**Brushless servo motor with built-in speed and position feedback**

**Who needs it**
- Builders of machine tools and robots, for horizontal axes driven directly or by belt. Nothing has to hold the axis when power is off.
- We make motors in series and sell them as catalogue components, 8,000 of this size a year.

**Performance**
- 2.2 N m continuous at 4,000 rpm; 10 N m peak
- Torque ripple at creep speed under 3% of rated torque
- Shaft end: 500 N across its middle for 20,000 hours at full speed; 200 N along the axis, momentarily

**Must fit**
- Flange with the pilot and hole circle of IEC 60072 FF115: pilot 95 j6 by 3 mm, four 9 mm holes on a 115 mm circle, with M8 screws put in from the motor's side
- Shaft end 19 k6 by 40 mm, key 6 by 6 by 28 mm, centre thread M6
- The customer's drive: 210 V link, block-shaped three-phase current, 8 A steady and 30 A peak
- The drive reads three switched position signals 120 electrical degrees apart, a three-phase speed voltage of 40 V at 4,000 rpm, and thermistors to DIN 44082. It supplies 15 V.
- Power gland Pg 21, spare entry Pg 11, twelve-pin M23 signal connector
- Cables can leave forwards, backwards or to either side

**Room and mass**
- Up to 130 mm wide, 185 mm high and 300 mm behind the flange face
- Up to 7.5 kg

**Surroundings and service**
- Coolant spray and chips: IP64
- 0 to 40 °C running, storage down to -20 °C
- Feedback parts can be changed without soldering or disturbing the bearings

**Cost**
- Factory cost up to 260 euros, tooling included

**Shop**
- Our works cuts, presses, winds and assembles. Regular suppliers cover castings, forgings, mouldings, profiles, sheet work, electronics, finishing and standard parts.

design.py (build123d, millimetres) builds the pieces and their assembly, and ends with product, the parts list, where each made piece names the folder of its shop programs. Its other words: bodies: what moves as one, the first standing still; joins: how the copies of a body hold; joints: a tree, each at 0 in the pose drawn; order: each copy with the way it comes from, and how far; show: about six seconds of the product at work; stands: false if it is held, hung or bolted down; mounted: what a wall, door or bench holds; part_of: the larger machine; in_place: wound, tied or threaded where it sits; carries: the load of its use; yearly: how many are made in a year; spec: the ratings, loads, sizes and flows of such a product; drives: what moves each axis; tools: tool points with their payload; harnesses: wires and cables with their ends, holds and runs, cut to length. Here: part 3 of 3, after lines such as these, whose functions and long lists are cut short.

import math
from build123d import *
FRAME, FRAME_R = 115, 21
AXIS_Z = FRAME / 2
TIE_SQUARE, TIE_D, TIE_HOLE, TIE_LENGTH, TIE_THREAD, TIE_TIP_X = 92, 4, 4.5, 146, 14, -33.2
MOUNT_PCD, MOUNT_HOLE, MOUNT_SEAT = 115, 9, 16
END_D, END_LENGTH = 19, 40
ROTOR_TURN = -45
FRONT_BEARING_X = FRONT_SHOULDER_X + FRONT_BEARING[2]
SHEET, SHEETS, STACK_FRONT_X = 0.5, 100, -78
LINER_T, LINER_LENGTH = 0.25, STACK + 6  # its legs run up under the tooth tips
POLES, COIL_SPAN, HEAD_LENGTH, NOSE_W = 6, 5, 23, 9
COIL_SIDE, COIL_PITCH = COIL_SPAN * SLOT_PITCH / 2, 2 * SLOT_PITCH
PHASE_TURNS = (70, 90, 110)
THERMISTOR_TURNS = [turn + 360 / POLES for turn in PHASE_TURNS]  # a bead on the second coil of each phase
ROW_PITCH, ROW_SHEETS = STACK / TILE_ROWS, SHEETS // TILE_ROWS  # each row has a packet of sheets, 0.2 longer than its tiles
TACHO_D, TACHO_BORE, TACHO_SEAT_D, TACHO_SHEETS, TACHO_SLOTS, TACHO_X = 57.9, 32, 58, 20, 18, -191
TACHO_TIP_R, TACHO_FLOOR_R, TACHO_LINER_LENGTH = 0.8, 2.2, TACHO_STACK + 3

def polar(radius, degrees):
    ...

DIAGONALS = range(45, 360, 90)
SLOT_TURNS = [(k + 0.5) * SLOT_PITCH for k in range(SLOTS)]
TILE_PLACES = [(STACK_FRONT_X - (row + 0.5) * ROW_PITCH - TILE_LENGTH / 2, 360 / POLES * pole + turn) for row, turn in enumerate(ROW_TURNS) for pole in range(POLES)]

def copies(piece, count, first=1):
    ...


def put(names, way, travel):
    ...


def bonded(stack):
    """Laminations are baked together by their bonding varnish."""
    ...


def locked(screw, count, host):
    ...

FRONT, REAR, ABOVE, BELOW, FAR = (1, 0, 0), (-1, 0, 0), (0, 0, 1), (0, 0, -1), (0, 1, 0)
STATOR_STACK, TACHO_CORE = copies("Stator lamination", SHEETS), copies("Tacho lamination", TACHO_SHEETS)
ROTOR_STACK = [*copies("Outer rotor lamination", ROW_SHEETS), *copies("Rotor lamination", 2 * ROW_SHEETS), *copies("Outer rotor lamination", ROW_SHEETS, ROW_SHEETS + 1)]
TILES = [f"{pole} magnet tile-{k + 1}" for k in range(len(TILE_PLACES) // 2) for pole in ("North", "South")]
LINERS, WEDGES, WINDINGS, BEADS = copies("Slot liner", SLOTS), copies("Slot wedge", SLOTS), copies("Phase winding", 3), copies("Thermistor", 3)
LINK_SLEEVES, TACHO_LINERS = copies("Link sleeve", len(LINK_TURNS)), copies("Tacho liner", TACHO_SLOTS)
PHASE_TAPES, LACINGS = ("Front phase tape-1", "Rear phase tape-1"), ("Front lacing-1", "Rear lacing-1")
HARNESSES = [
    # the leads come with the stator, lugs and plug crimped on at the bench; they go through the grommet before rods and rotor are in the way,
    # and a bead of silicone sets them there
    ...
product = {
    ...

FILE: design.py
    "joins": [
        *bonded(STATOR_STACK), *bonded(ROTOR_STACK), *bonded(TACHO_CORE),
        *[[sheet, "Stator housing-1", "press"] for sheet in STATOR_STACK],
        *[[pin, "Stator housing-1", "press"] for pin in copies("Shield pin", 2)],
        *[[sheet, "Shaft-1", "press"] for sheet in ROTOR_STACK],
        *[[sheet, "Tacho carrier-1", "glue"] for sheet in TACHO_CORE],
        *[[piece, STATOR_STACK[SHEETS // 2], "glue"] for piece in LINERS],
        *[[wedge, liner, "glue"] for wedge, liner in zip(WEDGES, LINERS)],
        *[[phase, LINERS[SLOT_TURNS.index(turn + COIL_SIDE)], "glue"] for phase, turn in zip(WINDINGS, PHASE_TURNS)],
        *[[tape, WINDINGS[0], "glue"] for tape in PHASE_TAPES],
        *[[sleeve, WINDINGS[k // (POLES - 1)], "glue"] for k, sleeve in enumerate(LINK_SLEEVES)],
        *[[bead, phase, "glue"] for bead, phase in zip(BEADS, WINDINGS)],
        *[[cord, WINDINGS[0], "tie"] for cord in LACINGS],
        *[["Star link-1", phase, "weld"] for phase in WINDINGS],  # resistance-welded with tongs, over a lap of 3
        ["Star tape-1", "Star link-1", "glue"],
        *[[piece, TACHO_CORE[TACHO_SHEETS // 2], "glue"] for piece in TACHO_LINERS], ["Tacho winding-1", TACHO_LINERS[0], "glue"],
        *[[name, ROTOR_STACK[int((k // POLES + 0.5) * ROW_SHEETS)], "glue"] for k, name in enumerate(TILES)],
        *[["Bandage-1", name, "glue"] for name in TILES],
        *[[name, "Shaft-1", "press"] for name in ("Key-1", *copies("Balancing disc", 2), "Front bearing inner ring-1", "Rear bearing inner ring-1")],
        ["Circlip-1", "Shaft-1", "snap"], ["Shaft seal-1", "Front shield-1", "press"], ["Rating plate-1", "Stator housing-1", "glue"],
        *locked("Hub screw", 1, "Shaft-1"), *locked("Cap screw", 4, "Bearing cap-1"), *locked("Board screw", 3, "Tacho carrier-1"),
        *locked("Tie rod", 4, "Feedback housing-1"), *locked("Clamp screw", 3, "Feedback housing-1"), *locked("Cover screw", 4, "Feedback housing-1"),
        *locked("Terminal board screw", 2, "Terminal box-1"), *locked("Receptacle screw", 4, "Terminal box-1"),
        # a jig sets the position ring's poles 10 degrees (30 electrical) from the tacho ring's, so that the Hall latches change where two phases cross
        ["Tacho magnet-1", "Tacho hub-1", "glue"], ["Tacho sleeve-1", "Tacho magnet-1", "glue"], ["Position magnet-1", "Tacho hub-1", "glue"],
    ],
    "joints": [{"name": "shaft", "type": "hinge", "on": "frame", "moves": "rotor", "at": [FRONT_BEARING_X, 0, AXIS_Z], "axis": FRONT}],
    "drives": [{"joint": "shaft", "by": [WINDINGS[0], TILES[0]], "rated": 2.2, "peak": 10, "speed": 24000, "brake": False}],
    "tools": [{"on": "Shaft-1", "at": [END_LENGTH / 2, 0, AXIS_Z], "payload_kg": 50}],
    "harnesses": HARNESSES,
    "order": [
        {"group": "wound stator", "steps": [
            *[put(sheet, REAR, 10) for sheet in STATOR_STACK],
            put(LINERS, REAR, LINER_LENGTH),
            *[{"put": [phase], "in_place": "wound"} for phase in WINDINGS],
            *[{"put": [tape], "in_place": "wound"} for tape in PHASE_TAPES],
            put(WEDGES, REAR, LINER_LENGTH + HEAD_LENGTH + 5),
            put("Star link-1", REAR, 10),
            {"put": ["Star tape-1"], "in_place": "wound"},
            *[{"put": [sleeve], "in_place": "threaded"} for sleeve in LINK_SLEEVES],
            *[put(bead, (0, *polar(1, turn)), 15) for bead, turn in zip(BEADS, THERMISTOR_TURNS)],
            *[{"put": [cord], "in_place": "tied"} for cord in LACINGS]]},
        {"group": "housed stator", "steps": [
            {"put": ["Stator housing-1"]}, put("@wound stator", REAR, 120), put("Shield pin-1", FRONT, 12), put("Shield pin-2", REAR, 12)]},
        {"group": "rotor", "steps": [
            {"put": ["Shaft-1"]},
            *[put(name, REAR, 130) for name in ("Balancing disc-1", *ROTOR_STACK, "Balancing disc-2")],
            *[put(name, (0, *polar(1, ROTOR_TURN + turn)), 20) for name, (_, turn) in zip(TILES, TILE_PLACES)],
            {"put": ["Bandage-1"], "in_place": "wound"},
            put(["Rear bearing inner ring-1", "Rear bearing outer ring-1"], REAR, 45)]},
        # the cap is screwed on in the open; then the rotor is pressed into the bearing, whose inner ring rests on a sleeve through the seal's bore
        {"group": "drive end", "steps": [
            {"put": ["Front shield-1"]},
            put(["Front bearing inner ring-1", "Front bearing outer ring-1"], REAR, 45),
            put("Bearing cap-1", REAR, 35),
            put(copies("Sealing ring", 4), FRONT, 15),
            put(copies("Cap screw", 4), FRONT, 45),
            put("O-ring-1", REAR, 15),
            put("@rotor", REAR, 95),
            put("Circlip-1", FRONT, 60),
            put("Shaft seal-1", FRONT, 55)]},  # over a thimble that covers keyway and shoulder
        {"group": "tacho rotor", "steps": [
            {"put": ["Tacho hub-1"]}, put("Tacho magnet-1", FRONT, 25), put("Tacho sleeve-1", FRONT, 25), put("Position magnet-1", REAR, 10)]},
        {"group": "tacho stator", "steps": [
            *[put(sheet, REAR, 10) for sheet in TACHO_CORE], put(TACHO_LINERS, REAR, TACHO_LINER_LENGTH), {"put": ["Tacho winding-1"], "in_place": "wound"}]},
        {"group": "feedback unit", "steps": [
            {"put": ["Tacho carrier-1"]}, put("@tacho stator", REAR, 35), put("Hall board-1", REAR, 15), put(copies("Board screw", 3), REAR, 15)]},
        {"group": "terminals", "steps": [{"put": ["Terminal board-1"]}, put(copies("Terminal stud", 3), BELOW, 22), put(copies("Terminal nut", 3), ABOVE, 18)]},
        {"group": "signal lead", "steps": [{"put": ["Signal receptacle-1"]}]},
        # the motor is built standing on its rear shield, so that shim and wave washer lie in their seat as the rotor is lowered
        {"put": ["Feedback housing-1"]},
        put("Grommet-1", FRONT, 20),
        put("O-ring-2", FRONT, 15),
        put("Shim-1", FRONT, 20),
        put("Wave washer-1", FRONT, 20),
        put("@housed stator", FRONT, 40),
        put(copies("Tie rod", 4), FRONT, TIE_LENGTH),
        put("@drive end", FRONT, 170),
        *[{"put": [name], "path": [[10, 0, 0], [0, *polar(30, turn)]]} for piece in ("Tie washer", "Tie nut") for name, turn in zip(copies(piece, 4), DIAGONALS)],
        put("@tacho rotor", REAR, 60),  # turned on its taper to the motor's poles; the carrier is turned for the last few degrees
        put("Hub washer-1", REAR, 30),
        put("Hub screw-1", REAR, 50),
        put("@feedback unit", REAR, 55),
        put(copies("Clamp washer", 3), REAR, 55),
        put(copies("Clamp screw", 3), REAR, 60),
        put("Box gasket-1", ABOVE, 10),
        put("Terminal box-1", ABOVE, 20),
        put(copies("Box washer", 4), ABOVE, 45),
        put(copies("Box screw", 4), ABOVE, 55),
        put("@signal lead", FRONT, 15),
        put(copies("Receptacle screw", 4), FRONT, 30),
        put("@terminals", ABOVE, 35),
        put(copies("Terminal board screw", 2), ABOVE, 40),
        *[put(name, ABOVE, 40) for name in ("Earth lock washer-1", "Earth washer-1", "Earth clamp-1", "Earth lock washer-2", "Earth screw-1")],
        put(copies("Ring lug", 3), ABOVE, 28),
        put(copies("Terminal washer", 3), ABOVE, 25),
        put(copies("Terminal lock washer", 3), ABOVE, 25),
        put(copies("Terminal nut", 3, 4), ABOVE, 25),
        put("Cover gasket-1", REAR, 10),
        put("Rear cover-1", REAR, 15),
        put(copies("Cover screw", 4), REAR, 20),
        put("Power entry seal-1", FRONT, 15),
        put("Power entry plug-1", FRONT, 15),
        put("Side entry seal-1", FAR, 15),
        put("Side entry plug-1", FAR, 15),
        put("Lid gasket-1", ABOVE, 10),
        put("Lid-1", ABOVE, 15),
        put(copies("Lid washer", 4), ABOVE, 10),
        put(copies("Lid screw", 4), ABOVE, 20),
        put("Key-1", (0, *polar(1, 90 + ROTOR_TURN)), 10),
        put("Rating plate-1", FAR, 10),
    ],
    "show": [{"move": {"shaft": 90}, "seconds": 0.8}, {"move": {"shaft": 180}, "seconds": 0.8}, {"move": {"shaft": -180}, "seconds": 1.4},
             {"move": {"shaft": 1080}, "seconds": 3, "steady": True}],
    "carries": [{"on": ["Shaft-1"], "newtons": 500}],
    "stands": False,
    "mounted": ["Front shield-1"],
    "part_of": "machine tool or robot axis",
    "spec": {"size": [281, FRAME, 163], "grams": 6500, "volts": 210, "watts": 920, "ip": 64, "mates": [["Front shield-1", f"PCD {MOUNT_PCD}"]],
             "loads": [{"on": "Shaft-1", "newtons": 500, "way": BELOW, "at": [END_LENGTH / 2, 0, AXIS_Z]}, {"joint": "shaft", "newton_metres": 10}]},
}
